Visit note: flat AC servo motor, 200 W

The customer makes drive components and sells them to builders of feeders and pick-and-place machines. Those builders need a servo axis in shallow bays, where today's motors are too long. The customer wants a flat AC servo motor with a built-in 13-bit encoder, 10,000 a year on its own lines.

**It must fit**
- Mounting face 80 mm square, pilot 70 h7 x 3, four 7 mm holes for M6 on a 90 mm circle.
- Shaft 14 h6, 30 mm long from the face, key 5 x 5 x 16, M5 thread in the end.
- Existing 400 V class amplifier: 1.4 A continuous, 4.6 A peak. It gives the encoder 5 V at up to 0.15 A and reads one RS-485 pair.
- Existing harness with M23 plugs, 6-way for power and 17-way for the encoder.

**Targets**
- 0.637 N m continuous at 3000 rpm, 1.91 N m peak, 5000 rpm at most. The continuous rating holds at 40 °C on an aluminium plate of 250 x 250 x 6 mm.
- 8192 counts a turn.
- Shaft load 245 N radial, 5 mm from the shaft's end, together with 68 N thrust either way. Bearings to last 15,000 hours at 3000 rpm under both.
- No more than 75 mm behind the mounting face, in a bay 82 mm square. On one side only, rigid parts on the body may stand up to 20 mm above it.
- 1.8 kg at most, with leads and connectors.
- IP55, the shaft opening excepted. Oil mist and splashes are normal.
- Rotor balanced to G2.5 at 5000 rpm.
- The encoder must be replaceable, and its zero reset, without opening the winding or the bearings.
- No holding brake. The shaft may turn freely when unpowered.

**Their shop**
Like most firms in the trade they have machining, presses, moulding, casting, winding, painting, electronics assembly and test bays. They also have regular suppliers of forgings, extrusions, powder-metal parts, sheet metal, springs, rubber, magnets, bearings and cable.

# The design

**What 75 mm and 4.6 A ask for**

Power is 0.637 N m x 314 rad/s = 200 W. The amplifier fixes the current, so the winding must give at least 0.637 / 1.4 = 0.455 N m per ampere and still reach 1.91 N m at 4.6 A, where the iron saturates. The side load acts 25 mm in front of the mounting face, so the front bearing carries more than the load itself. Length is the hard limit: two bearings, a winding and an encoder must share 75 mm.

**Short and wide, with a coil on each tooth**

The face is 80 mm square anyway, so I use that width for the whole body. The stator is 74 mm across with a 35 mm bore and only 19 mm of iron. A 60 mm body would hold a stator of about 54 mm. At equal shear in the gap its iron grows by (74/54)² to 36 mm. Even with end turns that shrink in proportion, the motor is about 81 mm long, which is too much.

A distributed winding also loses. Its coils span a pole, about 20 mm at mid-slot, so their heads rise about 10 mm plus the bundle, some 14 mm an end. A coil round a single tooth rises 4.75 mm. The difference would bring the motor to about 85 mm.

I choose twelve teeth and eight poles. The coils finish only 0.7 mm apart, so no winding needle could pass between them in a closed ring. The stator is therefore twelve separate segments, wound singly and then slid together lengthwise. A bead on a neck at each yoke joint keeps them from pulling apart. Each segment is 38 sheets of 0.5 mm M400-50A, about 4.6 million sheets a year, which suits a progressive die that also locks them into stacks.

**Torque from 1.4 A**

Each coil has 132 turns of 0.45 mm wire, and four in series make a phase of 528 turns. I assume a 0.85 T fundamental in the gap, averaged over the two offset rows, which gives 0.139 mWb a pole. The constant is then 3/√2 x 4 pole pairs x 528 x 0.866 x 0.139 mWb = 0.54 N m per ampere, or 0.76 N m at 1.4 A. At 4.6 A I estimate 2.13 N m after saturation, 12% over the target.

At 5000 rpm the back-EMF is 0.54/√3 x 524 rad/s = 163 V between lines, well inside the supply.

A phase is about 33 m of wire, 5.0 ohms when hot, so the loss is 3 x 1.4² x 5.0 = 29 W. Epoxy potting carries this heat to the frame. Moulded PBT insulators and 0.25 mm PET film keep the wire off the iron. The four sheets at each stack end are set back, so that the insulators' skirts can lie behind the film.

The rotor has two rows of eight neodymium magnets on sintered cores, under a glass band 34 mm across, which leaves a 0.5 mm air gap. Cogging repeats every 15°, so the rows are offset by half of that, 7.5°.

**Bearings at the face and inside the winding**

A 6202 sits in the front flange, right behind the mounting face. A 6200 sits in a boss that reaches through the ring-shaped connection board. Their centres are 40.5 mm apart and the load acts 30.5 mm ahead of the front one. The front bearing takes 245 x 71 / 40.5 = 430 N and the rear one 185 N.

The 6202 is fixed. A keeper plate holds its outer ring, and a shoulder and a pressed-on collar hold its inner ring. The 6200 slides under an 80 N wave washer, which outweighs the 68 N thrust, so at nominal sizes a rated push doesn't shift the rotor through the front bearing's play. But two bearings each 0.12 mm narrow would cost the washer 18 N, and it has 12 N to spare. Its force must be raised, and the bearing life reworked, before release. An outward pull adds to the washer, 148 N in all. The equivalent load is 0.56 x 430 + 1.8 x 148 = 507 N. With a rating of 7.65 kN, life is (7650/507)³ = 3435 million turns, or 19,100 hours at 3000 rpm.

The shaft is C45, turned and ground. Bending at the 15 mm front seat is 245 x 30.5 / 331 = 23 MPa. Even tripled for a notch, 69 MPa is low for this steel, whose fatigue strength in bending is about 250 MPa.

**Four castings on one axis**

Flange, frame, rear bracket and encoder cover are A380 die castings, with turned spigots that centre one on the next. A frame and bracket in one cup would save a joint, but it would cover the phase pads, which are soldered after the stator is in the frame. An extruded frame would also do. I cast it so that all four housing pieces go through the same cells and paint.

The frame is shrunk onto the stator, 0.08 mm tight. Four M3 screws tie bracket, frame and flange together. The corners are relieved to a radius of 39.3 mm, which leaves 0.7 mm beside a 10 mm M6 screw head.

**Reading 8192 counts**

One count is 0.044°. A magnetic chip at the shaft's end would be shorter, but an error of 0.3°, common for such chips, is seven counts, and the motor's own field is close by. I use a glass disc of 2048 lines, read four times a line, with an infrared diode on one side and a phased-array chip on the other. The disc runs 0.8 mm clear on both sides. I estimate that lengths, end play and heat take up to 0.45 mm of that.

**Leads out of a body with 20 mm of headroom**

An M23 coupling is 25.5 mm across, too high to lie on the body. Both connectors therefore hang on leads, 7 mm for power and 4.8 mm for the encoder.

The power lead leaves through a low gland in a small die-cast block that straddles the joint between frame and bracket. The block stands on the bracket alone. The frame's seat is 0.3 mm lower and carries only the gasket, so a small step between the castings can't rock the block. The gasket is squeezed from 1.9 to 1.5 mm. The encoder lead has a rubber bush under a moulded outlet, and a cable tie inside takes a tug. O-rings of 1 mm cord seal the three housing joints.

**Order of building, and service**

The wound ring goes into the heated frame from the rear. The power cores are led in and soldered, then the stator is potted. Bearing and keeper are fitted in the flange, which is pressed onto the balanced rotor. That unit enters from the front. Earth terminal, wave washer and bracket follow from the rear, then the tie screws and the lead block.

The encoder comes last. Direct current holds the rotor at a pole while a hollow key, through the board's bore, turns the disc's hub to zero. For service, four screws free the cover, and the encoder is then open without touching the tie screws.

**Check against the brief**

- Face, shaft, key, threads and M23 connectors: met as given.
- Size: met. The motor is 67 mm long behind the face and 80.1 mm wide over the label. The gland ends 16.6 mm above the body. The leads need bending room beyond that.
- Mass: not shown yet. The estimate is 1.66 kg with leads and connectors, only 8% under the limit, so it must be summed piece by piece and a sample weighed.
- Continuous torque: to be tested on the plate. The estimate at 1.4 A is 0.76 N m, 19% over the target, before friction and iron losses. In the winding the PET film, good for about 130 °C, sets the limit.
- Peak torque: to be tested. A 17 mm stack would just reach 1.91 N m by estimate, and a weak batch of magnets would miss it. The stack, with its magnets, is therefore 19 mm long, for 1.91 x 19/17 = 2.13 N m at the same current.
- 5000 rpm: met on voltage.
- Bearing life: met with the 80 N washer, 19,100 hours at the front, but to be reworked for the stronger one. The rear bearing is loaded less and lasts longer.
- Encoder: 8192 counts by design. About 0.1 A at 5 V and the RS-485 link are to be tested, once the board's chips and circuit are designed. They aren't in the model yet.
- Balance: to be tested on each rotor. G2.5 allows about 0.5 g mm a plane, corrected with epoxy putty on the end faces.
- IP55: to be tested. The lead gasket is the weak spot, since tolerances move its squeeze from 8 to 34%. If it leaks at 8%, the seats and the recess need closer tolerances. Gasket and bush are NBR, which stands oil, but the leads' jackets must still be specified for it. The shaft has only a 0.3 mm gap round the collar, so a motor mounted shaft up in splashes needs a shield.
- Encoder service: met, though the diode's two wires must be unsoldered from the board before the disc can come out.
- No brake: met, the shaft turns freely.
- 10,000 a year: open. Casting, stamping, moulding and sintering suit the repeated shapes, but cycle times, above all for 120,000 coils, must be set against the shop's hours.

design.py (build123d, millimetres) builds the pieces and their assembly, and ends with product, the parts list, where each made piece names the folder of its shop programs. Its other words: bodies: what moves as one, the first standing still; joins: how the copies of a body hold; joints: a tree, each at 0 in the pose drawn; flexible: thin and springy; cables: drawn only; order: each copy with the way it comes from, and how far; show: about six seconds of the product at work; in_place: wound, tied or threaded where it sits; yearly: how many are made in a year; spec: the ratings, loads, sizes and flows of such a product; drives: what moves each axis. Part 1 of 2:

FILE: design.py
"""Flat AC servo motor, 200 W, 400 V, 80 mm flange, with a 13-bit optical encoder.

Pieces on the motor's axis are built about it: z runs out along the shaft from the mounting face, y is up.
"""
import math
from functools import cache

from build123d import *


# ---- Body outline
SIDE = 80
FLAT_WIDTH = 50  # each flat side, between the corner reliefs
EDGE_RADIUS = 2.5
RELIEF_RADIUS = 39.3  # floor of the corner reliefs
RELIEF_BLEND = 4
FLANGE_BACK = -10.5
FRAME_BACK = -45
BRACKET_BACK = -50
COVER_BACK = -67
FLANGE_DRAFT, FRAME_DRAFT, BRACKET_DRAFT, COVER_DRAFT = 1.5, 0.6, 2, 1.2
CORE_DRAFT = 3
CAST_RADIUS = 1
LEAD_IN = 0.4
SLIP, COVER_SLIP = 0.03, 0.12  # a spigot is this much under its register
BLOCK_SEAT, OUTLET_SEAT = 39.4, 39.5  # milled seats of the lead block and the encoder outlet, over the axis
SEAT_STEP = 0.3  # the gasket's seat on the frame lies lower, so that the lead block stands on the rear bracket alone
GASKET_SEAT = BLOCK_SEAT - SEAT_STEP

# ---- Screws
M2_5, M3, M5 = 2.5, 3, 5
M2_5_CLEAR, M3_CLEAR = 2.9, 3.4
LUG_FAR, LUG_NEAR = 35, 20.5
TIE_SCREWS = [(LUG_NEAR, LUG_FAR), (-LUG_FAR, LUG_NEAR), (-LUG_NEAR, -LUG_FAR), (LUG_FAR, -LUG_NEAR)]
COVER_SCREWS = [(-x, y) for x, y in TIE_SCREWS]

# ---- O-ring glands of the three housing joints
CORD = 1
GLAND_DEPTH, COVER_GLAND_DEPTH = 0.8, 0.75  # with the spigots' play, 19% squeeze
GLAND_WIDTH = 1.3
GLAND_FLARE, GLAND_LEAD = 0.15, 0.3
SPIGOT_LENGTH = 2.7

# ---- Front flange: IEC 60072 face, pilot 70 h7, four holes for M6 on PCD 90
EAR_THICKNESS = 8
EAR_RADIUS = 7
BOLT_CIRCLE = 90
BOLT_HOLE, BOLT_CHAMFER = 7, 0.3
PILOT_D = 70 - 0.015
PILOT_HEIGHT = 3
GROOVE_IN, GROOVE_OUT, GROOVE_FLOOR = 18, 25, 0.5
GROOVE_FOOT = 19.2  # the boss slopes out to here, which leaves 1.8 of metal over the bearing seat's corner
SPOT_FACE, SPOT_FLOOR = 6, -0.5  # under the keeper screws
DISH_RADIUS, DISH_FLOOR = 14.5, 2.5
SHAFT_OPENING = 20
KEEPER_CIRCLE = 43
KEEPER_SCREWS = [(KEEPER_CIRCLE / 2 * math.cos(a), KEEPER_CIRCLE / 2 * math.sin(a)) for a in map(math.radians, (90, 210, 330))]
FRONT_REGISTER = 73
FLANGE_SPIGOT_BORE = 68.8
FLANGE_POCKET_IN, FLANGE_POCKET_OUT, FLANGE_POCKET_FLOOR = 20.5, 34, -2
FLANGE_RIB = 2
SCREW_BOSS, KEEPER_BOSS = 7.4, 8.4
KEEPER_SOCKET, KEEPER_SOCKET_DEPTH = 5.6, 1.8  # take the keeper's collars
LUG_CORE, LUG_CORE_FLOOR, TIE_LEAD_FLOOR = 4.4, -3, -9.8
RING_RELIEF, RING_RELIEF_D = 0.6, 29  # clears the turning ring of the front bearing

# ---- Bearings as bore, outside, width: 6202 is fixed, 6200 slides under the wave washer
FRONT_BORE, FRONT_OD, FRONT_WIDTH = 15, 35, 11
REAR_BORE, REAR_OD, REAR_WIDTH = 10, 30, 9
REAR_BEARING_FRONT = -41.5
REAR_BEARING_BACK = REAR_BEARING_FRONT - REAR_WIDTH
KEEPER_NIP = 0.15  # the outer ring stands this far out of its seat: more than its width may be under size
BOSS_END = KEEPER_NIP - FRONT_WIDTH
KEEPER_D, KEEPER_BORE, KEEPER_THICKNESS = 44, 28, 2
KEEPER_EAR, KEEPER_BLEND = 4, 2  # its three ears lie between the coils' heads
KEEPER_COLLAR = 1.4  # drawn and tapped; the collars centre and clock it in the flange
WAVE_WASHER_OD, WAVE_WASHER_ID, WAVE_WASHER_T, WAVE_WASHER_HIGH = 29.6, 24.7, 0.5, 1.5  # 2.55 high when free: its 80 N outweigh the rated thrust of 68 N
REAR_SEAT_FLOOR = REAR_BEARING_BACK - WAVE_WASHER_HIGH

# ---- Stator: 12 segments
TEETH = 12
TOOTH_PITCH = 360 / TEETH
TOOTH_ANGLES = [TOOTH_PITCH * (k + 0.5) for k in range(TEETH)]
STATOR_D, STATOR_BORE = 74, 35
SHRINK_FIT = 0.08
SHEET, SHEETS = 0.5, 38
END_SHEETS = 4  # of these, at each end, stand back from the slot for the insulator's skirts
STACK = SHEET * SHEETS
STACK_FRONT = -18.5
STACK_BACK = STACK_FRONT - STACK
TOOTH_WIDTH, TIP_WIDTH = 5.4, 7.4
TIP_TOP, NECK, YOKE_UNDER = 18, 19, 31.3
SLOT_RADIUS = 0.25  # inside the liner's creases
TONGUE_AT, TONGUE_RADIUS, TONGUE_PLAY = 34.9, 0.9, 0.03
TONGUE_OUT, TONGUE_BLEND = 0.8, 0.2  # a bead on a neck: the segments slide together lengthwise and can't pull apart
INTERLOCKS = [(0, 24), (0, 34.2)]  # half-sheared pips, by which the die presses the sheets into a stack
INTERLOCK_D, INTERLOCK_HEIGHT, INTERLOCK_PRESS = 1.2, 0.2, 0.02
PEG_HOLES = [(-3.5, 34.2), (3.5, 34.2)]
PEG_D, PEG_LENGTH, PEG_PLAY = 1.6, 1.5, 0.2
LINER, LINER_YOKE_REACH, LINER_TIP_LEG = 0.25, 8, 1.6
SKIRT, SKIRT_PLAY = 0.8, 0.05  # the skirts lie behind both ends of each liner: the way from wire to iron is 2 mm long
SKIRT_YOKE_REACH, SKIRT_TIP_LEG = 7.8, 0.6
SKIRT_DEPTH = END_SHEETS * SHEET - 2 * SKIRT_PLAY
SEPARATOR, SEPARATOR_PROUD = 0.25, 3  # between the coils of two phases, guided by the liners' edges
SEPARATOR_IN, SEPARATOR_OUT, SEPARATOR_TAB = STATOR_BORE / 2, 30.2, 32.3
INSULATOR_FLOOR, INSULATOR_EDGE, INSULATOR_FOOT = 1, 0.6, 16
INNER_GUIDE_WIDTH, INNER_GUIDE_HEIGHT, INNER_GUIDE_WALL = 8.6, 3.2, 1.6
OUTER_GUIDE_WIDTH, OUTER_GUIDE_HEIGHT = 13.4, 5
GUIDE_WALL = 1.2
YOKE_PAD_END = 35.8
MOULD_DRAFT = 1
COIL_CORE = TOOTH_WIDTH + 2 * LINER
COIL_START, COIL_END = 19.4, YOKE_UNDER - LINER
COIL_STEPS = [(COIL_START, 22.4, 1.9), (22.4, 26.4, 2.7), (26.4, COIL_END, 3.75)]  # from, to, depth of the layers
WIRE, TURNS = 0.45, 132  # eight layers; 0.54 N m per ampere, and 2.13 N m at 4.6 A
TERMINALS = [(-3, 32.1), (3, 32.1)]  # pins in the rear insulator, round which the coil's ends are wrapped
PIN_SIDE, PIN_LENGTH, PIN_FLOOR = 0.64, 5.5, 1.2
PIN_SEAT, PIN_HOLE = 0.85, 1  # only the square pin's corners bite into its round seat
PIN_BOSS, PIN_BOSS_HEIGHT = (2.4, 1.8), 3.8
BOARD_THICKNESS = 1
RING_BOARD_D, RING_BOARD_BORE = 67.4, 40
RING_BOARD_FRONT = STACK_BACK - OUTER_GUIDE_HEIGHT
PHASE_ANGLES, EARTH_ANGLE = (60, 90, 120), 150  # U, V, W: in this order the shaft turns anticlockwise, seen from the load
PHASE_PAD_RADIUS, PHASE_HOLE = 32.1, 1.1
WIRE_WAY, WIRE_WAY_FLOOR, WIRE_WAY_TOP = 3, 30.4, 0.6
POTTING_IN, POTTING_OUT, POTTING_SLOTS = 17.6, 34.1, 33
SPIGOT_ROOM = SPIGOT_LENGTH + 0.3
POTTING_FRONT, POTTING_BACK = -12.6, -44.8
POTTING_KEEPER_GAP = 0.3  # which leaves 1.5 of resin between the coils and the keeper
POTTING_BOSS_STEP = (19, -41)

# ---- Shaft: end 14 h6 x 30, keyway DIN 6885 5 x 3, end thread M5 x 8
SHAFT_D, SHAFT_END = 14 - 0.005, 30
KEY_SIDE, KEY_LENGTH, KEY_CHAMFER = 5, 16, 0.3
KEYWAY_WIDTH, KEYWAY_DEPTH, KEYWAY_START = KEY_SIDE - 0.025, 3, 13.5  # P9
KEY_ANGLE = -36
END_THREAD, END_DRILL, END_SINK = 8, 12.5, 6.4
JOURNAL_OVER = 0.005  # k5
COLLAR_D, COLLAR_LENGTH, COLLAR_PRESS, COLLAR_CHAMFER = 19.4, 2.1, 0.02, 0.3
SHOULDER_D, CORE_BORE, CORE_PRESS, REAR_SHOULDER_D = 19, 16, 0.025, 14
STUB_D, STUB_START, STUB_END = 6, -51, -57.2
STUB_THREAD, STUB_DRILL, STUB_SINK = 7.5, 10, 3.7
UNDERCUT_WIDTH, UNDERCUT_DEPTH = 1.5, 0.25

# ---- Rotor: two rows of eight magnets
POLES, ROWS, ROW_OFFSET = 8, 2, 7.5
ROW_LENGTH = STACK / ROWS
CORE_D, MAGNET_SEAT, RIB_EDGE = 30.8, 14, 0.2
MAGNET_WIDTH, MAGNET_EDGE, MAGNET_PLAY = 9.8, 1.1, 0.2
ROTOR_D, BAND = 34, 0.25
PIP_D, PIP_HEIGHT, PIP_CIRCLE, PIP_PLAY, PIP_DRAFT = 2.4, 0.8, 22.6, 0.1, 10  # two pips of one core sit in two pits of the other, and set the rows' offset
PUTTY_SIZE, PUTTY_RADIUS, PUTTY_ANGLES = (8, 3.5, 2), 11.7, (90, 300)  # one dab on each end face; the balancing machine finds each rotor's amounts and angles

# ---- Rear bracket
BRACKET_SPIGOT_BORE = 69.4
BRACKET_FLOOR = -49.7
BRACKET_POCKET_OUT = 32.4
BEARING_BOSS_D = 35.4
COVER_REGISTER = 70
ENCODER_FACE = BRACKET_BACK - SPIGOT_LENGTH
ENCODER_PILOT_D, ENCODER_PILOT_FACE = 36, -53.7
LABYRINTH_D = 12.6
WING_SCREWS = [(-27, 0), (27, 0)]
WING_BOSS_TOP = -47.7
EARTH_SCREW, LUG_HEADING = (-4, 26), -20
EARTH_PAD = -49.2
LOCK_WASHER_OD, LOCK_WASHER_ID, LOCK_WASHER = 6.2, 3.6, 0.8
LUG_D, LUG_THICKNESS, LUG_LENGTH, LUG_BARREL = 6, 0.8, 14, 3.2  # DIN 46234, 3-1

# ---- Encoder cover
COVER_WALL = 2
COVER_REGISTER_END = ENCODER_FACE - 0.5
COVER_ROOM_D = 69.4
NOTCH_DEPTH, NOTCH_RADIUS = 5, 3.5
HEAD_POCKET, HEAD_POCKET_DEPTH = 6.7, 15  # for the tie screws' heads
COVER_HOLE_DRAFT = 1.5

# ---- Encoder
HUB_FRONT = STUB_START
RUNNING_GAP = 0.8  # in front of the hub's flange and on both sides of the disc; lengths, end play and heat take 0.45 of it at most
HUB_NOSE_D, HUB_FLANGE_D, HUB_BACK, HUB_WEB = 12, 17, -59.6, 2
HUB_FLATS, HUB_FLATS_DEPTH = 8, 1.6  # for a hollow key through the board's bore, which turns the disc to the magnets' zero
DISC_D, DISC_BORE, DISC_THICKNESS = 33, 10, 1
TRACK_RADIUS, DETECTOR_HEIGHT = 14.5, 0.9  # iC-PT3348: a phased array, which is its own reticle
BODY_D, BODY_ROOM_D, BODY_BORE, BODY_PLAY = 40, 36, 18.6, 0.3
CENTRING_RIB, CENTRING_GRIP = 1.2, 0.03  # three ribs hold the body on the bracket's pilot without play
BODY_FLOOR_FRONT, BODY_FLOOR_BACK = -53.9, -55.9
DISC_FRONT = BODY_FLOOR_BACK - RUNNING_GAP
BODY_BACK = DISC_FRONT - DISC_THICKNESS - RUNNING_GAP - DETECTOR_HEIGHT
EMITTER_D = 4
EMITTER_AT = (0, -TRACK_RADIUS)
EMITTER_WAY, EMITTER_WAY_DEPTH = 2.4, 0.9
WING_WIDTH, WING_REACH, WING_THICKNESS, WING_SWING = 15, 31, 2, 6
POST_D, POST_HOLE, POST_CIRCLE = 5, 1.8, 41.6
POSTS = [(POST_CIRCLE / 2 * math.cos(a), POST_CIRCLE / 2 * math.sin(a)) for a in map(math.radians, (90, 210, 330))]
BOARD_D, BOARD_BORE, BOARD_HOLE = 47, 11, 2.4
BOARD_PEGS, BOARD_PEG_D, BOARD_PEG_HOLE = [(-9.5, -16.4), (9.5, -16.4)], 1.5, 1.6  # they place the detector over the tracks
EMITTER_PADS, EMITTER_PAD_HOLE = [(-1.8, -21.8), (1.8, -21.8)], 0.7
SOCKET_AT, SOCKET_SIZE = (17.5, 0), (4.2, 7, 2.9)  # JST SH, 5 ways, side entry
PLUG_SIZE, PLUG_DEPTH, PLUG_GRIP = (5, 6, 1.9), 3, 0.04

# ---- Power lead block and gland
BLOCK_AT = -41.5
BLOCK_WIDTH, BLOCK_LENGTH, BLOCK_TOP = 21, 16, 45
BLOCK_HEIGHT = BLOCK_TOP - BLOCK_SEAT
BLOCK_FRONT_RADIUS, BLOCK_REAR_RADIUS, BLOCK_EDGE = 1.4, 2.3, 0.5
BLOCK_DRAFT = 2
BLOCK_SCREW_ACROSS, BLOCK_SCREW_BACK = 7.8, 5.6  # from the gland: a screw in each rear corner, into the rear bracket
BLOCK_SCREWS = [(side * BLOCK_SCREW_ACROSS, BLOCK_SCREW_BACK) for side in (-1, 1)]
BLOCK_NOTCH, BLOCK_EAR = 5.4, 2.5
BLOCK_THREAD, BLOCK_DRILL = 4.2, 4.9  # blind, so that no water follows the screws into the motor
SEAT_MARGIN, SEAT_RADIUS = 0.4, 2
LEAD_SLOT, LEAD_SLOT_AT = (8, 5), -39.8
GASKET, GASKET_SQUEEZED = 1.9, 1.5  # 50 Shore A: it pushes back with 100 N, and the screws hold 400 N there over the block's heel
GASKET_RECESS = GASKET_SQUEEZED - SEAT_STEP
GASKET_SIZE, GASKET_RADIUS, GASKET_ROOM = (11.4, 8.4), 2, 0.7
SLEEVE_WALL, SLEEVE_LENGTH, SLEEVE_TOP = 0.85, 2, 1.1
BLOCK_FLOOR = GASKET_RECESS + 1.2  # under the gland: it presses the gasket all round the slot
BLOCK_NECK_D, BLOCK_NECK = 13, 2  # under the gland's hexagon
GLAND_THREAD, GLAND_PITCH, GLAND_STUB, GLAND_FLATS = 10, 1, 4.5, 14
THREAD_RELIEF_D, THREAD_RELIEF = 10.2, 1.5  # over the block's floor
GLAND_HEX, GLAND_HEIGHT, GLAND_DOME_D, GLAND_ANGLE = 4.8, 9.6, 13.6, 23
POWER_LEAD_D = 7

# ---- Encoder lead outlet
OUTLET_AT = -57.5
OUTLET_WIDTH, OUTLET_LENGTH, OUTLET_HEIGHT = 20, 11, 8.5
OUTLET_SCREWS = [(-7, 0), (7, 0)]
OUTLET_EAR, OUTLET_NOTCH = 5, 5.6
OUTLET_THREAD, OUTLET_DRILL = 3.7, 4.5  # blind, so that no water follows the screws into the cover
ENCODER_LEAD_D, OUTLET_BORE = 4.8, 5.2
BUSH_D, BUSH_BORE, BUSH_LENGTH = 7.4, 4.5, 4.6
BUSH_NECK_D, BUSH_NECK = 6.4, 4.8  # lines the cover's hole, where the lead squeezes its wall by 16%
BUSH_POCKET_D, BUSH_POCKET = 7.7, 4  # the bush is 113% of the room round the lead
TIE_BORE, TIE_WIDTH, TIE_THICKNESS, TIE_HEAD = 4.5, 2.5, 1, (5, 3.6, 4.7)  # drawn into the lead's jacket
TIE_HEIGHT, JACKET_END = 31.15, 28.6  # over the axis: the tie lies against the inside of the cover

# ---- Label and connectors
LABEL_LENGTH, LABEL_WIDTH, LABEL_THICKNESS, LABEL_AT = 34, 20.5, 0.2, -26
COUPLING_D, COUPLING_LENGTH = 25.5, 64  # M23 couplings with an M23 x 1 outside thread
COUPLING_NOSE_D, COUPLING_THREAD, COUPLING_INSERT_D = 21, 23, 19
COUPLING_FLATS = [(23, 9.4), (32, 7.6)]  # middle and length of the spanner flats on its two rings
POWER_MOUTH, POWER_TILT = (6, 90, 9.75), 22
SIGNAL_MOUTH = (-32, 62, COUPLING_D / 2)


def polar(radius, degrees):
    return radius * math.cos(math.radians(degrees)), radius * math.sin(math.radians(degrees))


def level(z):
    return Plane.XY.offset(z)


def top_plane(height, z):
    """A plane over the axis that faces up: its x runs across the motor and its y rearward."""
    return Plane((0, height, z), x_dir=(1, 0, 0), z_dir=(0, 1, 0))


def half_section(*points, rounds=()):
    """A section to revolve about z, from (radius, z) corners; rounds lists (corner's number, radius)."""
    with BuildSketch(Plane.XZ) as section:
        Polygon(*points, align=None)
        for k, radius in rounds:
            fillet(section.vertices().sort_by_distance((*points[k], 0))[0], radius)
    return section.sketch


def discs(plane, diameter, centres=((0, 0),)):
    with BuildSketch(plane) as sketch:
        with Locations(*centres):
            Circle(diameter / 2)
    return sketch.sketch


def ring(plane, outside, bore):
    with BuildSketch(plane) as sketch:
        Circle(outside / 2)
        Circle(bore / 2, mode=Mode.SUBTRACT)
    return sketch.sketch


def pad(plane, width, length, radius, centre=(0, 0)):
    with BuildSketch(plane) as sketch:
        with Locations(centre):
            RectangleRounded(width, length, radius)
    return sketch.sketch


def body_outline(z):
    """The square body with its four relieved corners."""
    with BuildSketch(level(z)) as outline:
        Rectangle(SIDE, FLAT_WIDTH)
        Rectangle(FLAT_WIDTH, SIDE)
        Circle(RELIEF_RADIUS)
        fillet([v for v in outline.vertices() if math.hypot(v.X, v.Y) < SIDE / 2], RELIEF_BLEND)
        fillet([v for v in outline.vertices() if max(abs(v.X), abs(v.Y)) > SIDE / 2 - 0.01], EDGE_RADIUS)
    return outline.sketch


def o_ring_gland(register, face, way, depth=GLAND_DEPTH):
    """(radius, z) from the flared mouth in a joint face to the gland's floor; way is the direction into the metal."""
    wall = register + depth
    return [(wall + GLAND_FLARE, face), (wall, face + way * GLAND_LEAD), (wall, face + way * GLAND_WIDTH)]


def rounded_cut(sketch, depth, draft, radius):
    """The steel that cores a pocket: drafted, with a radius round its floor."""
    with BuildPart() as core:
        extrude(sketch, amount=depth, taper=draft)
        floors = core.faces().filter_by(Plane.XY).group_by(Axis.Z)[-1 if depth > 0 else 0]
        fillet([edge for floor in floors for edge in floor.edges()], radius)
    return core.part


# ---------------------------------------------------------------- housing

@cache
def flange_pockets():
    """Six pockets between the bearing boss, the ribs and the rim, a cored hole in each lug, and sockets for the keeper."""
    mouth = BOSS_END - 1
    with BuildSketch(level(mouth)) as outline:
        Polygon((0, 0), polar(SIDE, 90), polar(SIDE, 150), align=None)
        Circle(FLANGE_POCKET_OUT, mode=Mode.INTERSECT)
        Circle(FLANGE_POCKET_IN, mode=Mode.SUBTRACT)
        with Locations(KEEPER_SCREWS[0]):
            Circle(KEEPER_BOSS / 2, mode=Mode.SUBTRACT)
        for angle in (90, 150):
            Rectangle(2 * SIDE, FLANGE_RIB, rotation=angle, mode=Mode.SUBTRACT)
        fillet(outline.vertices(), 2)
    pocket = rounded_cut(outline.sketch, FLANGE_POCKET_FLOOR - mouth, CORE_DRAFT, CAST_RADIUS)
    with BuildPart() as pockets:
        with PolarLocations(0, 3):
            add([pocket, pocket.mirror(Plane.YZ)])
        add(rounded_cut(discs(level(mouth), LUG_CORE, COVER_SCREWS), LUG_CORE_FLOOR - mouth, CORE_DRAFT, CAST_RADIUS))
        extrude(discs(level(mouth), LUG_CORE, TIE_SCREWS), amount=TIE_LEAD_FLOOR - mouth, taper=CORE_DRAFT)
        extrude(discs(level(mouth), KEEPER_SOCKET, KEEPER_SCREWS), amount=BOSS_END + KEEPER_SOCKET_DEPTH - mouth, taper=CORE_DRAFT)
    return pockets.part


@cache
def flange_pilot():
    """With the ring groove for the keeper screws, and the dished boss."""
    with BuildPart() as pilot:
        revolve(half_section(
            (0, 0), (PILOT_D / 2, 0), (PILOT_D / 2, PILOT_HEIGHT - LEAD_IN), (PILOT_D / 2 - LEAD_IN, PILOT_HEIGHT),
            (GROOVE_OUT, PILOT_HEIGHT), (GROOVE_OUT - 0.3, GROOVE_FLOOR), (GROOVE_FOOT, GROOVE_FLOOR), (GROOVE_IN, PILOT_HEIGHT),
            (DISH_RADIUS + 0.5, PILOT_HEIGHT), (DISH_RADIUS, DISH_FLOOR), (0, DISH_FLOOR), rounds=[(5, 0.4), (6, 0.8), (7, 0.5)]), axis=Axis.Z)
    return pilot.part


@cache
def make_front_flange():
    spigot, spigot_end = (FRONT_REGISTER - SLIP) / 2, FLANGE_BACK - SPIGOT_LENGTH
    with BuildPart() as flange:
        extrude(pad(Plane.XY, SIDE, SIDE, EAR_RADIUS), amount=-EAR_THICKNESS, taper=FLANGE_DRAFT)
        extrude(body_outline(0), amount=FLANGE_BACK, taper=FLANGE_DRAFT)
        add(flange_pilot())
        # spigot into the frame
        revolve(half_section(
            (0, FLANGE_BACK), (spigot, FLANGE_BACK), (spigot, spigot_end + LEAD_IN), (spigot - LEAD_IN, spigot_end),
            (FLANGE_SPIGOT_BORE / 2, spigot_end), (FLANGE_SPIGOT_BORE / 2, BOSS_END), (0, BOSS_END)), axis=Axis.Z)
        add(flange_pockets(), mode=Mode.SUBTRACT)
        # seat 35 H7 of the 6202, and the opening round the collar
        revolve(half_section(
            (0, BOSS_END), (FRONT_OD / 2 + LEAD_IN, BOSS_END), (FRONT_OD / 2, BOSS_END + LEAD_IN), (FRONT_OD / 2, 0), (RING_RELIEF_D / 2, 0),
            (RING_RELIEF_D / 2, RING_RELIEF), (SHAFT_OPENING / 2, RING_RELIEF), (SHAFT_OPENING / 2, PILOT_HEIGHT), (0, PILOT_HEIGHT)), axis=Axis.Z, mode=Mode.SUBTRACT)
        with Locations(Plane.XY, -level(-EAR_THICKNESS)), PolarLocations(BOLT_CIRCLE / 2, 4, 45):
            CounterSinkHole(BOLT_HOLE / 2, BOLT_HOLE / 2 + BOLT_CHAMFER, EAR_THICKNESS, counter_sink_angle=90)
        with Locations(*TIE_SCREWS):
            CounterSinkHole(M3 / 2, M3 / 2 + 0.3, counter_sink_angle=90)
        with Locations(*KEEPER_SCREWS):
            Hole(M3_CLEAR / 2)
        extrude(discs(level(SPOT_FLOOR), SPOT_FACE, KEEPER_SCREWS), amount=PILOT_HEIGHT - SPOT_FLOOR, mode=Mode.SUBTRACT)
    return flange.part


def block_seat(height):
    """The flat under the lead block, which runs from the frame across the rear bracket."""
    return pad(top_plane(height, BLOCK_AT), BLOCK_WIDTH + 2 * SEAT_MARGIN, 2 * BLOCK_LENGTH, SEAT_RADIUS, (0, BLOCK_LENGTH / 2 - SEAT_MARGIN))


@cache
def make_frame():
    front, rear = FRONT_REGISTER / 2, STATOR_D / 2
    with BuildPart() as frame:
        extrude(body_outline(FLANGE_BACK), amount=FRAME_BACK - FLANGE_BACK, taper=FRAME_DRAFT)
        # front register, stator seat with its shoulder, and an O-ring gland at each mouth
        revolve(half_section(
            (0, FLANGE_BACK), *o_ring_gland(front, FLANGE_BACK, -1), (front, FLANGE_BACK - GLAND_WIDTH),
            (front, STACK_FRONT), (rear, STACK_FRONT), (rear, FRAME_BACK + GLAND_WIDTH + 0.3), (rear + 0.3, FRAME_BACK + GLAND_WIDTH),
            *reversed(o_ring_gland(rear, FRAME_BACK, 1)), (0, FRAME_BACK)), axis=Axis.Z, mode=Mode.SUBTRACT)
        with Locations(*TIE_SCREWS):
            Hole(M3_CLEAR / 2, -FRAME_BACK)
        extrude(block_seat(GASKET_SEAT), amount=1, mode=Mode.SUBTRACT)
        with BuildSketch(top_plane(GASKET_SEAT, LEAD_SLOT_AT)):  # for the power lead's cores
            SlotOverall(*LEAD_SLOT)
        extrude(amount=-5, mode=Mode.SUBTRACT)
    return frame.part


def blind_thread(diameter, pitch, thread, drilled, sink=0):
    """The solid of a blind tapped hole that runs from z = 0 toward -z and ends in the drill's point."""
    core = (diameter - pitch) / 2
    mouth = [(sink / 2, 0), (diameter / 2, (diameter - sink) / 2)] if sink else [(diameter / 2, 0)]
    with BuildPart() as hole:
        revolve(half_section((0, 0), *mouth, (diameter / 2, -thread), (core, -thread), (core, -drilled), (0, -drilled - core / math.tan(math.radians(70)))), axis=Axis.Z)
    return hole.part


@cache
def bracket_room():
    """The room behind the winding, round the bearing boss, with pads for the encoder's screws and the earth lug."""
    boss, rim = BEARING_BOSS_D / 2, BRACKET_SPIGOT_BORE / 2
    with BuildPart() as room:
        revolve(half_section(
            (boss, REAR_BEARING_FRONT), (rim + 0.05, REAR_BEARING_FRONT), (rim - 0.2, FRAME_BACK - 1), (BRACKET_POCKET_OUT, BRACKET_FLOOR), (boss + 0.5, BRACKET_FLOOR),
            rounds=[(3, CAST_RADIUS), (4, CAST_RADIUS)]), axis=Axis.Z)
        extrude(discs(level(BRACKET_FLOOR), SCREW_BOSS, WING_SCREWS), amount=WING_BOSS_TOP - BRACKET_FLOOR, taper=2 * CORE_DRAFT, mode=Mode.SUBTRACT)
        extrude(discs(level(BRACKET_FLOOR), SCREW_BOSS, [EARTH_SCREW]), amount=EARTH_PAD - BRACKET_FLOOR, taper=2 * CORE_DRAFT, mode=Mode.SUBTRACT)
    return room.part


@cache
def make_rear_bracket():
    spigot, spigot_end, cover_spigot = (STATOR_D - SLIP) / 2, FRAME_BACK + SPIGOT_LENGTH, (COVER_REGISTER - COVER_SLIP) / 2
    boss, pilot = BEARING_BOSS_D / 2, (ENCODER_PILOT_D - SLIP) / 2
    with BuildPart() as bracket:
        extrude(body_outline(BRACKET_BACK), amount=FRAME_BACK - BRACKET_BACK, taper=BRACKET_DRAFT)
        # spigots for the frame, the cover and the encoder body
        revolve(half_section(
            (0, spigot_end), (spigot - LEAD_IN, spigot_end), (spigot, spigot_end - LEAD_IN), (spigot, BRACKET_BACK), (cover_spigot, BRACKET_BACK),
            (cover_spigot, ENCODER_FACE + LEAD_IN), (cover_spigot - LEAD_IN, ENCODER_FACE), (pilot, ENCODER_FACE), (pilot, ENCODER_PILOT_FACE + 0.3),
            (pilot - 0.3, ENCODER_PILOT_FACE), (0, ENCODER_PILOT_FACE)), axis=Axis.Z)
        revolve(half_section((0, REAR_BEARING_FRONT), (boss, REAR_BEARING_FRONT), (boss + 0.1, spigot_end), (0, spigot_end)), axis=Axis.Z)
        add(bracket_room(), mode=Mode.SUBTRACT)
        # seat 30 H7 of the 6200, and the labyrinth round the encoder hub
        revolve(half_section(
            (0, REAR_BEARING_FRONT), (REAR_OD / 2 + LEAD_IN, REAR_BEARING_FRONT), (REAR_OD / 2, REAR_BEARING_FRONT - LEAD_IN), (REAR_OD / 2, REAR_SEAT_FLOOR),
            (LABYRINTH_D / 2, REAR_SEAT_FLOOR), (LABYRINTH_D / 2, ENCODER_PILOT_FACE), (0, ENCODER_PILOT_FACE)), axis=Axis.Z, mode=Mode.SUBTRACT)
        with Locations(*TIE_SCREWS):
            Hole(M3_CLEAR / 2, -COVER_BACK)
        with Locations(*COVER_SCREWS, *WING_SCREWS, EARTH_SCREW):
            Hole(M3 / 2, -COVER_BACK)
        extrude(block_seat(BLOCK_SEAT), amount=1, mode=Mode.SUBTRACT)
        with Locations(top_plane(BLOCK_SEAT, BLOCK_AT)), Locations(*BLOCK_SCREWS):
            add(blind_thread(M2_5, 0.45, BLOCK_THREAD, BLOCK_DRILL), mode=Mode.SUBTRACT)
    return bracket.part


@cache
def cover_shell():
    with BuildPart() as shell:
        extrude(body_outline(BRACKET_BACK), amount=COVER_BACK - BRACKET_BACK, taper=COVER_DRAFT)
        fillet(shell.faces().sort_by(Axis.Z)[0].edges(), CAST_RADIUS)
        with BuildSketch(level(COVER_BACK + NOTCH_DEPTH)):  # open corners for the heads of its screws
            with Locations(*[(x + math.copysign(NOTCH_RADIUS, x), y + math.copysign(NOTCH_RADIUS, y)) for x, y in COVER_SCREWS]):
                RectangleRounded(4 * NOTCH_RADIUS, 4 * NOTCH_RADIUS, NOTCH_RADIUS - 0.5)
        extrude(amount=-NOTCH_DEPTH, taper=-CORE_DRAFT, mode=Mode.SUBTRACT)
    return shell.part


@cache
def cover_rooms():
    """The encoder's room, pockets over the tie screws' heads, and the cored screw holes."""
    mouth = BRACKET_BACK + 1
    with BuildPart() as rooms:
        add(rounded_cut(discs(level(mouth), COVER_ROOM_D), COVER_BACK + COVER_WALL - mouth, CORE_DRAFT, 1.5))
        add(rounded_cut(discs(level(mouth), HEAD_POCKET, TIE_SCREWS), -HEAD_POCKET_DEPTH, CORE_DRAFT, CAST_RADIUS))
        extrude(discs(level(COVER_BACK + NOTCH_DEPTH), M3_CLEAR, COVER_SCREWS), amount=mouth - COVER_BACK - NOTCH_DEPTH, taper=-COVER_HOLE_DRAFT)
    return rooms.part


@cache
def make_encoder_cover():
    register = COVER_REGISTER / 2
    with BuildPart() as cover:
        add(cover_shell())
        add(cover_rooms(), mode=Mode.SUBTRACT)
        revolve(half_section(
            (0, BRACKET_BACK), *o_ring_gland(register, BRACKET_BACK, -1, COVER_GLAND_DEPTH), (register, BRACKET_BACK - GLAND_WIDTH),
            (register, COVER_REGISTER_END), (0, COVER_REGISTER_END)), axis=Axis.Z, mode=Mode.SUBTRACT)
        seat = top_plane(OUTLET_SEAT, OUTLET_AT)
        extrude(pad(seat, OUTLET_WIDTH + 2 * SEAT_MARGIN, OUTLET_LENGTH + 2 * SEAT_MARGIN, SEAT_RADIUS), amount=1, mode=Mode.SUBTRACT)
        extrude(discs(seat, BUSH_NECK_D), amount=-8, mode=Mode.SUBTRACT)
        with Locations(seat), Locations(*OUTLET_SCREWS):
            add(blind_thread(M2_5, 0.45, OUTLET_THREAD, OUTLET_DRILL), mode=Mode.SUBTRACT)
    return cover.part


def keeper_outline(z=0, room=0):
    with BuildSketch(level(z)) as outline:
        Circle(KEEPER_D / 2 + room)
        with Locations(*KEEPER_SCREWS):
            Circle(KEEPER_EAR + room)
        fillet([v for v in outline.vertices() if min(math.dist((v.X, v.Y), at) for at in KEEPER_SCREWS) < KEEPER_EAR + room + 0.01
                and math.hypot(v.X, v.Y) < KEEPER_D / 2 + room + 0.01], KEEPER_BLEND - room)
    return outline.sketch


@cache
def make_keeper_plate():
    with BuildPart() as keeper:
        extrude(keeper_outline(), amount=KEEPER_THICKNESS)
        extrude(discs(level(KEEPER_THICKNESS), M3 + KEEPER_THICKNESS, KEEPER_SCREWS), amount=KEEPER_COLLAR)
        Hole(KEEPER_BORE / 2)
        with Locations(*KEEPER_SCREWS):
            Hole(M3 / 2)
    return keeper.part


@cache
def make_label():
    with BuildPart() as label:
        extrude(pad(Plane.XY, LABEL_WIDTH, LABEL_LENGTH, 1), amount=LABEL_THICKNESS)
    return label.part


# ---------------------------------------------------------------- stator (each tooth points along -y, toward the axis)

def slot_wall(back, tip_leg, reach):
    """Corners of the slot's +x wall, set back so far into the iron: down the tip's slope, at the neck, at the root, and along the yoke."""
    side, slant = TOOTH_WIDTH / 2, back * math.sqrt(0.5)
    return [(side + tip_leg - slant, NECK - tip_leg - slant), (side - back, NECK - back * math.tan(math.radians(22.5))),
            (side - back, YOKE_UNDER + back), (reach, YOKE_UNDER + back)]


def wall_strip(back, tip_leg, reach):
    """A strip along the slot's +x wall: in the iron's place, or in front of it if back is negative."""
    walls = {depth: slot_wall(depth, tip_leg, reach) for depth in (0, back)}
    with BuildSketch() as strip:
        Polygon(*walls[0], *reversed(walls[back]), align=None)
        for depth, corners in walls.items():
            fillet([strip.vertices().sort_by_distance((*c, 0))[0] for c in corners[1:3]], SLOT_RADIUS + LINER + depth)
    return strip.sketch


@cache
def segment_outline(back=0, keyed=True):
    outside, half = (STATOR_D + SHRINK_FIT) / 2, TOOTH_PITCH / 2
    _, neck, root, seam = slot_wall(back, 0, (YOKE_UNDER + back) * math.tan(math.radians(half)))
    tip = (TIP_WIDTH / 2 - back, neck[1] - NECK + TIP_TOP)
    right = [(tip[0], STATOR_BORE / 4), tip, neck, root, seam, polar(STATOR_D, 90 - half)]
    with BuildSketch() as outline:
        Polygon(*right, *[(-x, y) for x, y in reversed(right)], align=None)
        fillet([v for v in outline.vertices() if abs(abs(v.X) - neck[0]) < 0.01], SLOT_RADIUS + LINER + back)
        Circle(outside, mode=Mode.INTERSECT)
        Circle(STATOR_BORE / 2, mode=Mode.SUBTRACT)
        for side, radius, mode in ((1, TONGUE_RADIUS, Mode.ADD), (-1, TONGUE_RADIUS + TONGUE_PLAY, Mode.SUBTRACT)) if keyed else ():
            seam = Rot(0, 0, side * half) * Pos(0, TONGUE_AT)
            with Locations(seam * Pos(-TONGUE_OUT, 0)):
                Circle(radius, mode=mode)
            fillet(outline.vertices().sort_by_distance(seam.position)[:2], TONGUE_BLEND)
    return outline.sketch


def stamped_sheet(back):
    with BuildPart() as sheet:
        extrude(segment_outline(back), amount=SHEET)
        with Locations(*PEG_HOLES):
            Hole(PEG_D / 2)
        extrude(discs(level(SHEET), INTERLOCK_D + INTERLOCK_PRESS, INTERLOCKS), amount=INTERLOCK_HEIGHT)
        extrude(discs(Plane.XY, INTERLOCK_D, INTERLOCKS), amount=INTERLOCK_HEIGHT, mode=Mode.SUBTRACT)
    return sheet.part


@cache
def make_lamination():
    return stamped_sheet(0)


@cache
def make_end_lamination():
    return stamped_sheet(SKIRT + SKIRT_PLAY)


@cache
def make_slot_liner():
    """Runs from one insulator to the other, over their skirts."""
    with BuildPart() as liner:
        extrude(wall_strip(-LINER, LINER_TIP_LEG, LINER_YOKE_REACH), amount=STACK / 2, both=True, dir=(0, 0, 1))
    return liner.part


@cache
def make_phase_separator():
    """Flat: x runs outward in the slot, y along the stack. Its ends are cut back for the power lead's cores."""
    with BuildPart() as separator:
        with BuildSketch() as outline:
            with Locations((SEPARATOR_IN, 0)):
                Rectangle(SEPARATOR_OUT - SEPARATOR_IN, STACK + 2 * SEPARATOR_PROUD, align=(Align.MIN, Align.CENTER))
                Rectangle(SEPARATOR_TAB - SEPARATOR_IN, STACK, align=(Align.MIN, Align.CENTER))
            fillet(outline.vertices(), 0.8)
        extrude(amount=SEPARATOR)
    return separator.part


@cache
def insulator_pits():
    """Room for the last sheet's interlocks."""
    with BuildPart() as pits:
        extrude(discs(Plane.XY, INTERLOCK_D + 2 * PEG_PLAY, INTERLOCKS), amount=INTERLOCK_HEIGHT, taper=CORE_DRAFT)
    return pits.part


@cache
def make_tooth_insulator():
    """Lies on the end of the stack at z = 0. Its skirts reach down into both slots, between the end sheets and the liners."""
    guide = (0, COIL_END + GUIDE_WALL / 2)
    with BuildPart() as insulator:
        with BuildSketch(Plane.XZ.offset(-COIL_START + GUIDE_WALL / 2)) as saddle:
            Rectangle(COIL_CORE, INSULATOR_FLOOR, align=(Align.CENTER, Align.MIN))
            fillet(saddle.vertices().group_by(Axis.Y)[-1], INSULATOR_EDGE)
        extrude(amount=COIL_START - COIL_END - GUIDE_WALL)
        extrude(pad(Plane.XY, INNER_GUIDE_WIDTH, INNER_GUIDE_WALL, 0.3, (0, COIL_START - INNER_GUIDE_WALL / 2)), amount=INNER_GUIDE_HEIGHT, taper=MOULD_DRAFT)
        extrude(pad(Plane.XY, OUTER_GUIDE_WIDTH, GUIDE_WALL, 0.3, guide), amount=OUTER_GUIDE_HEIGHT, taper=MOULD_DRAFT)
        extrude(pad(Plane.XY, INSULATOR_FOOT, GUIDE_WALL, 0.3, guide), amount=INSULATOR_FLOOR, taper=MOULD_DRAFT)
        with BuildSketch():
            with Locations(guide):
                Trapezoid(OUTER_GUIDE_WIDTH - 1, YOKE_PAD_END - guide[1], 75, align=(Align.CENTER, Align.MIN))
        extrude(amount=INSULATOR_FLOOR, taper=MOULD_DRAFT)
        # each terminal pin stands in a boss, in a notch of the outer guide
        for x, y in TERMINALS:
            extrude(pad(Plane.XY, *PIN_BOSS, 0.5, (x, y + 0.3)), amount=PIN_BOSS_HEIGHT, taper=MOULD_DRAFT)
            extrude(pad(level(PIN_BOSS_HEIGHT), PIN_BOSS[0], 3 * GUIDE_WALL, 0.3, (x, guide[1])), amount=GUIDE_WALL + 0.5, taper=-MOULD_DRAFT, mode=Mode.SUBTRACT)
        extrude(discs(level(PIN_FLOOR), PIN_SEAT, TERMINALS), amount=PIN_BOSS_HEIGHT, mode=Mode.SUBTRACT)
        extrude(discs(Plane.XY, PEG_D - PEG_PLAY, PEG_HOLES), amount=-PEG_LENGTH)
        chamfer(insulator.edges().group_by(Axis.Z)[0], 0.2)
        add(insulator_pits(), mode=Mode.SUBTRACT)
        skirt = wall_strip(SKIRT, SKIRT_TIP_LEG, SKIRT_YOKE_REACH)
        for side in (skirt, skirt.mirror(Plane.YZ)):
            extrude(side, amount=SKIRT_DEPTH, dir=(0, 0, -1))
    return insulator.part


@cache
def make_coil():
    """Wound in three steps, about the middle of the stack; both ends are wrapped round the rear insulator's pins."""
    # its turns are drawn as one body
    length, wrap = STACK + 2 * INSULATOR_FLOOR, -STACK / 2 - PIN_BOSS_HEIGHT
    with BuildPart() as coil:
        for start, end, depth in COIL_STEPS:
            with BuildSketch(Plane.XZ.offset(-start)):
                RectangleRounded(COIL_CORE + 2 * depth, length + 2 * depth, INSULATOR_EDGE + depth)
                RectangleRounded(COIL_CORE, length, INSULATOR_EDGE, mode=Mode.SUBTRACT)
            extrude(amount=start - end)
        extrude(discs(Plane.XZ.offset(-COIL_END), WIRE, [(x, wrap - WIRE) for x, _ in TERMINALS]), amount=COIL_END - TERMINALS[0][1] + (PIN_SIDE + WIRE) / 2)
        with BuildSketch(level(wrap)), Locations(*TERMINALS):
            RectangleRounded(PIN_SIDE + 2 * WIRE, PIN_SIDE + 2 * WIRE, WIRE)
            Rectangle(PIN_SIDE, PIN_SIDE, mode=Mode.SUBTRACT)
        extrude(amount=-2 * WIRE)
    return coil.part


def terminal_holes():
    return [polar(math.hypot(x, y), angle + math.degrees(math.atan2(-x, y))) for angle in TOOTH_ANGLES for x, y in TERMINALS]


def wire_ways(z, angles):
    with BuildSketch(level(z)) as ways:
        for angle in angles:
            with Locations(polar(WIRE_WAY_FLOOR + 4, angle)):
                SlotOverall(8, WIRE_WAY, rotation=angle)
    return ways.sketch


@cache
def make_connection_board():
    with BuildPart() as board:
        extrude(ring(Plane.XY, RING_BOARD_D, RING_BOARD_BORE), amount=BOARD_THICKNESS)
        extrude(wire_ways(0, [EARTH_ANGLE]), amount=BOARD_THICKNESS, mode=Mode.SUBTRACT)
        with Locations(*terminal_holes()):
            Hole(PIN_HOLE / 2)
        with PolarLocations(PHASE_PAD_RADIUS, 3, PHASE_ANGLES[0], 3 * TOOTH_PITCH):
            Hole(PHASE_HOLE / 2)
    return board.part


STACK_MIDDLE = Pos(0, 0, STACK_FRONT - STACK / 2)
TOOTH_PLACES = [Rot(0, 0, angle - 90) * STACK_MIDDLE for angle in TOOTH_ANGLES]
BOTH_ENDS = [Rot(0, 0, 0), Rot(0, 180, 0)]
SHEET_PLACES = [Pos(0, 0, k * SHEET - STACK / 2) for k in range(SHEETS)]
PIN_PLACES = [BOTH_ENDS[1] * Pos(*at, STACK / 2 + PIN_FLOOR) for at in TERMINALS]
SEPARATOR_PLACES = [Rot(0, 0, TOOTH_PITCH * k) * STACK_MIDDLE * Rot(90, 0, 0) * Pos(0, 0, -SEPARATOR / 2) for k in range(TEETH)]


@cache
def make_potting():
    boss_r, boss_z = POTTING_BOSS_STEP
    front, back = FLANGE_BACK - SPIGOT_ROOM, FRAME_BACK + SPIGOT_ROOM
    with BuildPart() as tooth:  # the resin in the play round the skirts and in the insulators' pits is left out
        extrude(segment_outline(SKIRT, keyed=False), amount=STACK / 2, both=True)
        extrude(segment_outline(keyed=False), amount=STACK / 2 - SKIRT_DEPTH, both=True)
        add(make_coil())
        for end in BOTH_ENDS:
            add(end * make_slot_liner())
            add(end * Pos(0, 0, STACK / 2) * make_tooth_insulator())
        add([place * make_terminal_pin() for place in PIN_PLACES])
    with BuildPart() as potting:
        revolve(half_section(
            (POTTING_IN, POTTING_FRONT), (POTTING_OUT, POTTING_FRONT), (POTTING_OUT, front),
            (FRONT_REGISTER / 2, front), (FRONT_REGISTER / 2, STACK_FRONT), (POTTING_SLOTS, STACK_FRONT), (POTTING_SLOTS, STACK_BACK), (STATOR_D / 2, STACK_BACK),
            (STATOR_D / 2, back), (POTTING_OUT, back), (POTTING_OUT, POTTING_BACK), (boss_r, POTTING_BACK), (boss_r, boss_z), (POTTING_IN, boss_z)), axis=Axis.Z)
        extrude(keeper_outline(-FRONT_WIDTH, POTTING_KEEPER_GAP), amount=-KEEPER_THICKNESS - POTTING_KEEPER_GAP, mode=Mode.SUBTRACT)
        with BuildSketch(level(STACK_BACK - WIRE_WAY_TOP)):  # the resin is cast round the power lead's cores, up to the gasket; their ways are left open
            Polygon((0, 0), polar(SIDE, PHASE_ANGLES[0]), polar(SIDE, EARTH_ANGLE), align=None)
            Circle(POTTING_OUT - 0.5, mode=Mode.SUBTRACT)
        extrude(amount=WIRE_WAY_TOP - OUTER_GUIDE_HEIGHT, mode=Mode.SUBTRACT)
        extrude(wire_ways(STACK_BACK - WIRE_WAY_TOP, PHASE_ANGLES), amount=WIRE_WAY_TOP - OUTER_GUIDE_HEIGHT, mode=Mode.SUBTRACT)
        extrude(wire_ways(STACK_BACK - WIRE_WAY_TOP, [EARTH_ANGLE]), amount=POTTING_BACK - STACK_BACK, mode=Mode.SUBTRACT)
        extrude(ring(level(RING_BOARD_FRONT), RING_BOARD_D, RING_BOARD_BORE), amount=-BOARD_THICKNESS, mode=Mode.SUBTRACT)
        add([place * tooth.part for place in TOOTH_PLACES], mode=Mode.SUBTRACT)
        add([place * make_phase_separator() for place in SEPARATOR_PLACES], mode=Mode.SUBTRACT)
    return potting.solids().sort_by(SortBy.VOLUME)[-1]


# ---------------------------------------------------------------- rotor

def shaft_steps():
    """Diameter and rear end of each step, from the output end back."""
    return [(SHAFT_D, DISH_FLOOR), (FRONT_BORE + JOURNAL_OVER, -FRONT_WIDTH), (SHOULDER_D, STACK_FRONT), (CORE_BORE + CORE_PRESS, STACK_BACK - 0.5),
            (REAR_SHOULDER_D, REAR_BEARING_FRONT), (REAR_BORE + JOURNAL_OVER, STUB_START), (STUB_D - SLIP / 2, STUB_END)]


def shaft_undercuts():
    """Diameter of the seat, and the two sides of the grinding relief at its shoulder."""
    steps = shaft_steps()
    return [(steps[1][0], -FRONT_WIDTH + UNDERCUT_WIDTH, -FRONT_WIDTH), *[(steps[k][0], steps[k - 1][1], steps[k - 1][1] - UNDERCUT_WIDTH) for k in (3, 5, 6)]]


def shaft_outline():
    """(radius, z) along the outside, with a lead-in on the open end of each step."""
    steps, points, start = shaft_steps(), [], SHAFT_END
    for k, (d, end) in enumerate(steps):
        edge = 2 * LEAD_IN if k == 0 else LEAD_IN
        points += [(d / 2 - edge, start), (d / 2, start - edge)] if k <= 2 else [(d / 2, start)]
        points += [(d / 2, end + edge), (d / 2 - edge, end)] if k >= 2 else [(d / 2, end)]
        start = end
    return points


@cache
def make_shaft():
    with BuildPart() as shaft:
        revolve(half_section((0, SHAFT_END), *shaft_outline(), (0, STUB_END)), axis=Axis.Z)
        for d, front, back in shaft_undercuts():
            extrude(ring(level(front), d + 0.01, d - 2 * UNDERCUT_DEPTH), amount=back - front, mode=Mode.SUBTRACT)
        with BuildSketch(top_plane(SHAFT_D / 2, KEYWAY_START + KEY_LENGTH)):
            SlotOverall(2 * KEY_LENGTH, KEYWAY_WIDTH, rotation=90)
        extrude(amount=-KEYWAY_DEPTH, mode=Mode.SUBTRACT)
        with Locations((0, 0, SHAFT_END)):
            add(blind_thread(M5, 0.8, END_THREAD, END_DRILL, END_SINK), mode=Mode.SUBTRACT)
        with Locations(Location((0, 0, STUB_END), (180, 0, 0))):
            add(blind_thread(M3, 0.5, STUB_THREAD, STUB_DRILL, STUB_SINK), mode=Mode.SUBTRACT)
    return shaft.part


def core_outline():
    with BuildSketch() as outline:
        Circle(CORE_D / 2)
        with PolarLocations(MAGNET_SEAT, POLES):  # a ribbed seat for each magnet
            Rectangle(4, MAGNET_WIDTH + MAGNET_PLAY, align=(Align.MIN, Align.CENTER), mode=Mode.SUBTRACT)
        fillet([v for v in outline.vertices() if abs(math.hypot(v.X, v.Y) - CORE_D / 2) < 0.01], RIB_EDGE)
    return outline.sketch


@cache
def core_blank():
    """With pips on its front face, and pits in its back that are turned by the rows' offset."""
    pips, pits = ([polar(PIP_CIRCLE / 2, angle + turn) for angle in (0, 180)] for turn in (0, ROW_OFFSET))
    with BuildPart() as blank:
        extrude(core_outline(), amount=ROW_LENGTH)
        extrude(discs(level(ROW_LENGTH), PIP_D, pips), amount=PIP_HEIGHT, taper=PIP_DRAFT)
        extrude(discs(Plane.XY, PIP_D + PIP_PLAY, pits), amount=PIP_HEIGHT + PIP_PLAY, taper=PIP_DRAFT, mode=Mode.SUBTRACT)
    return blank.part


@cache
def make_rotor_core():
    with BuildPart() as core:
        add(core_blank())
        Hole(CORE_BORE / 2)
        chamfer([e for e in core.edges().filter_by(GeomType.CIRCLE) if abs(e.radius - CORE_BORE / 2) < 0.01 and e.center().Z > ROW_LENGTH / 2], LEAD_IN)
    return core.part


@cache
def make_magnet():
    """A loaf, thin at its edges against cogging; it lies on the core's +x seat."""
    low, high = (MAGNET_SEAT + MAGNET_EDGE, -MAGNET_WIDTH / 2), (MAGNET_SEAT + MAGNET_EDGE, MAGNET_WIDTH / 2)
    with BuildPart() as magnet:
        with BuildSketch():
            with BuildLine():
                Polyline(high, (MAGNET_SEAT, high[1]), (MAGNET_SEAT, low[1]), low)
                ThreePointArc(low, (ROTOR_D / 2 - BAND, 0), high)
            make_face()
        extrude(amount=ROW_LENGTH, dir=(0, 0, 1))
    return magnet.part

ROW_PLACES = [Pos(0, 0, STACK_FRONT - (row + 1) * ROW_LENGTH) * Rot(0, 0, row * ROW_OFFSET) for row in range(ROWS)]
MAGNET_PLACES = [row * Rot(0, 0, k * 360 / POLES) for row in ROW_PLACES for k in range(POLES)]


@cache
def make_magnet_band():
    with BuildPart() as band:
        extrude(ring(level(STACK_BACK), ROTOR_D, ROTOR_D - 8 * BAND), amount=STACK)
        add([place * make_magnet() for place in MAGNET_PLACES], mode=Mode.SUBTRACT)
    return band.part


PUTTY_PLACES = [STACK_MIDDLE * Rot(0, 0, angle) * end * Pos(0, 0, STACK / 2) for angle, end in zip(PUTTY_ANGLES, (Rot(0, 0, 0), Rot(180, 0, 0)))]


@cache
def make_balancing_putty():
    with BuildPart() as dab:
        with BuildSketch(), Locations((PUTTY_RADIUS, 0)):
            SlotOverall(*PUTTY_SIZE[:2], rotation=90)
        extrude(amount=PUTTY_SIZE[2])
        fillet(dab.edges().group_by(Axis.Z)[-1], 1.5)
    return dab.part


@cache
def make_bearing_collar():
    with BuildPart() as collar:
        extrude(ring(Plane.XY, COLLAR_D, FRONT_BORE - COLLAR_PRESS), amount=COLLAR_LENGTH)
        chamfer(collar.faces().sort_by(Axis.Z)[0].edges(), COLLAR_CHAMFER)
    return collar.part


# ---------------------------------------------------------------- encoder

def hub_outline():
    flange, spigot = ENCODER_PILOT_FACE - RUNNING_GAP, DISC_BORE / 2 - 0.05  # the disc is centred on its track, in the glue
    return [(HUB_NOSE_D / 2 - 0.3, HUB_FRONT), (HUB_NOSE_D / 2, HUB_FRONT - 0.3), (HUB_NOSE_D / 2, flange), (HUB_FLANGE_D / 2, flange),
            (HUB_FLANGE_D / 2, DISC_FRONT), (spigot, DISC_FRONT), (spigot, HUB_BACK + 0.3), (spigot - 0.3, HUB_BACK)]


@cache
def make_encoder_hub():
    with BuildPart() as hub:
        revolve(half_section(
            *hub_outline(), (M3_CLEAR / 2, HUB_BACK), (M3_CLEAR / 2, HUB_BACK + HUB_WEB), (STUB_D / 2, HUB_BACK + HUB_WEB),
            (STUB_D / 2, HUB_FRONT - 0.3), (STUB_D / 2 + 0.3, HUB_FRONT)), axis=Axis.Z)
        with BuildSketch(level(HUB_BACK)), PolarLocations(HUB_FLATS / 2, 2):
            Rectangle(2, DISC_BORE, align=(Align.MIN, Align.CENTER))
        extrude(amount=HUB_FLATS_DEPTH, mode=Mode.SUBTRACT)
    return hub.part


@cache
def encoder_body_recess():
    """The ribbed register on the bracket's pilot, and the way for the emitter's wires."""
    with BuildPart() as recess:
        with BuildSketch(level(ENCODER_FACE)):
            Circle((ENCODER_PILOT_D + BODY_PLAY) / 2)
            with PolarLocations((ENCODER_PILOT_D - SLIP - CENTRING_GRIP + CENTRING_RIB) / 2, 3, 90):
                Circle(CENTRING_RIB / 2, mode=Mode.SUBTRACT)
        extrude(amount=BODY_FLOOR_FRONT - ENCODER_FACE)
        with BuildSketch(level(ENCODER_FACE)):
            with Locations(EMITTER_AT):
                Rectangle(EMITTER_WAY, BODY_D / 2, align=(Align.CENTER, Align.MAX))
        extrude(amount=BODY_FLOOR_FRONT - EMITTER_WAY_DEPTH - ENCODER_FACE)
    return recess.part


@cache
def make_encoder_body():
    depth = BODY_BACK - ENCODER_FACE
    with BuildPart() as body:
        with BuildSketch(level(ENCODER_FACE)) as wall:
            Circle(BODY_D / 2)
            with Locations(*POSTS):
                Circle(POST_D / 2)
            fillet([v for v in wall.vertices() if abs(math.hypot(v.X, v.Y) - BODY_D / 2) < 0.01 and min(math.dist((v.X, v.Y), p) for p in POSTS) < POST_D], 1)
        extrude(amount=depth, taper=MOULD_DRAFT)
        # two wings, slotted so that the electrical zero can be trimmed
        with BuildSketch(level(ENCODER_FACE)) as wings:
            Rectangle(SIDE, WING_WIDTH)
            Circle(WING_REACH, mode=Mode.INTERSECT)
            fillet([v for v in wings.vertices() if abs(v.Y) > 1], 2)
            for x, _ in WING_SCREWS:
                with BuildLine(mode=Mode.PRIVATE) as swing:
                    CenterArc((0, 0), abs(x), 90 - math.copysign(90, x) - WING_SWING, 2 * WING_SWING)
                SlotArc(swing.edge(), M3_CLEAR, mode=Mode.SUBTRACT)
        extrude(amount=-WING_THICKNESS)
        add(encoder_body_recess(), mode=Mode.SUBTRACT)
        add(rounded_cut(discs(level(BODY_BACK), BODY_ROOM_D), BODY_FLOOR_BACK - BODY_BACK, MOULD_DRAFT, 0.6), mode=Mode.SUBTRACT)
        extrude(discs(level(ENCODER_FACE), BODY_BORE), amount=depth, mode=Mode.SUBTRACT)
        extrude(discs(level(ENCODER_FACE), EMITTER_D + 0.1, [EMITTER_AT]), amount=depth, mode=Mode.SUBTRACT)
        extrude(discs(level(BODY_BACK), POST_HOLE, POSTS), amount=-depth, taper=0.5, mode=Mode.SUBTRACT)
        extrude(discs(level(BODY_BACK), BOARD_PEG_D, BOARD_PEGS), amount=-BOARD_THICKNESS - 0.3)
        chamfer(body.edges().group_by(Axis.Z)[0], 0.3)
    return body.part


@cache
def make_encoder_board():
    """Turned over in the motor: its +x is the motor's -x, and the detector under it faces the disc."""
    with BuildPart() as board:
        extrude(ring(Plane.XY, BOARD_D, BOARD_BORE), amount=BOARD_THICKNESS)
        with Locations(*POSTS):
            Hole(BOARD_HOLE / 2)
        with Locations(*BOARD_PEGS):
            Hole(BOARD_PEG_HOLE / 2)
        with Locations(*EMITTER_PADS):
            Hole(EMITTER_PAD_HOLE / 2)
    return board.part


# ---------------------------------------------------------------- lead outlets (z is up, y rearward)

SLOT_CENTRE = (0, BLOCK_AT - LEAD_SLOT_AT)


def lead_slot(z, wall=0):
    with BuildSketch(level(z)) as slot, Locations(SLOT_CENTRE):
        SlotOverall(*(size - 2 * wall for size in LEAD_SLOT))
    return slot.sketch


def screw_notches(z, width, screws):
    """The screws' heads sit in notches that are open to the sides."""
    with BuildSketch(level(z)) as notches:
        with Locations(*[(x + math.copysign(width / 2, x), y) for x, y in screws]):
            SlotOverall(2 * width, width)
    return notches.sketch


@cache
def block_recess():
    """The gasket's room in the foot, whose depth sets the squeeze, and the window for its upper sleeve."""
    with BuildPart() as recess:
        extrude(pad(Plane.XY, *(size + 2 * GASKET_ROOM for size in GASKET_SIZE), GASKET_RADIUS + GASKET_ROOM, SLOT_CENTRE), amount=GASKET_RECESS, taper=CORE_DRAFT)
        fillet(recess.edges().group_by(Axis.Z)[-1], BLOCK_EDGE)
        extrude(lead_slot(GASKET_RECESS), amount=BLOCK_FLOOR - GASKET_RECESS, taper=CORE_DRAFT)
    return recess.part


def block_outline():
    with BuildSketch() as outline:
        Rectangle(BLOCK_WIDTH, BLOCK_LENGTH)
        front, rear = outline.vertices().group_by(Axis.Y)
        fillet(front, BLOCK_FRONT_RADIUS)
        fillet(rear, BLOCK_REAR_RADIUS)
    return outline.sketch


@cache
def block_body():
    """Closed at the front and sides; its two rear corners are stepped down for the screws' heads."""
    with BuildPart() as body:
        extrude(block_outline(), amount=BLOCK_HEIGHT, taper=BLOCK_DRAFT)
        fillet(body.faces().sort_by(Axis.Z)[-1].edges(), BLOCK_EDGE)
        extrude(discs(level(BLOCK_HEIGHT), BLOCK_NECK_D), amount=BLOCK_NECK, taper=BLOCK_DRAFT)
        with BuildSketch(level(BLOCK_EAR)), Locations(*[(x + math.copysign(BLOCK_NOTCH / 2, x), y + BLOCK_NOTCH / 2) for x, y in BLOCK_SCREWS]):
            RectangleRounded(2 * BLOCK_NOTCH, 2 * BLOCK_NOTCH, BLOCK_NOTCH / 2)
        extrude(amount=BLOCK_HEIGHT - BLOCK_EAR, taper=-BLOCK_DRAFT, mode=Mode.SUBTRACT)
        add(block_recess(), mode=Mode.SUBTRACT)
    return body.part


@cache
def make_lead_block():
    with BuildPart() as block:
        add(block_body())
        extrude(discs(level(BLOCK_FLOOR), GLAND_THREAD), amount=BLOCK_HEIGHT + BLOCK_NECK, mode=Mode.SUBTRACT)
        extrude(discs(level(BLOCK_FLOOR), THREAD_RELIEF_D), amount=THREAD_RELIEF, mode=Mode.SUBTRACT)
        with Locations(*BLOCK_SCREWS):
            Hole(M2_5_CLEAR / 2)
    return block.part
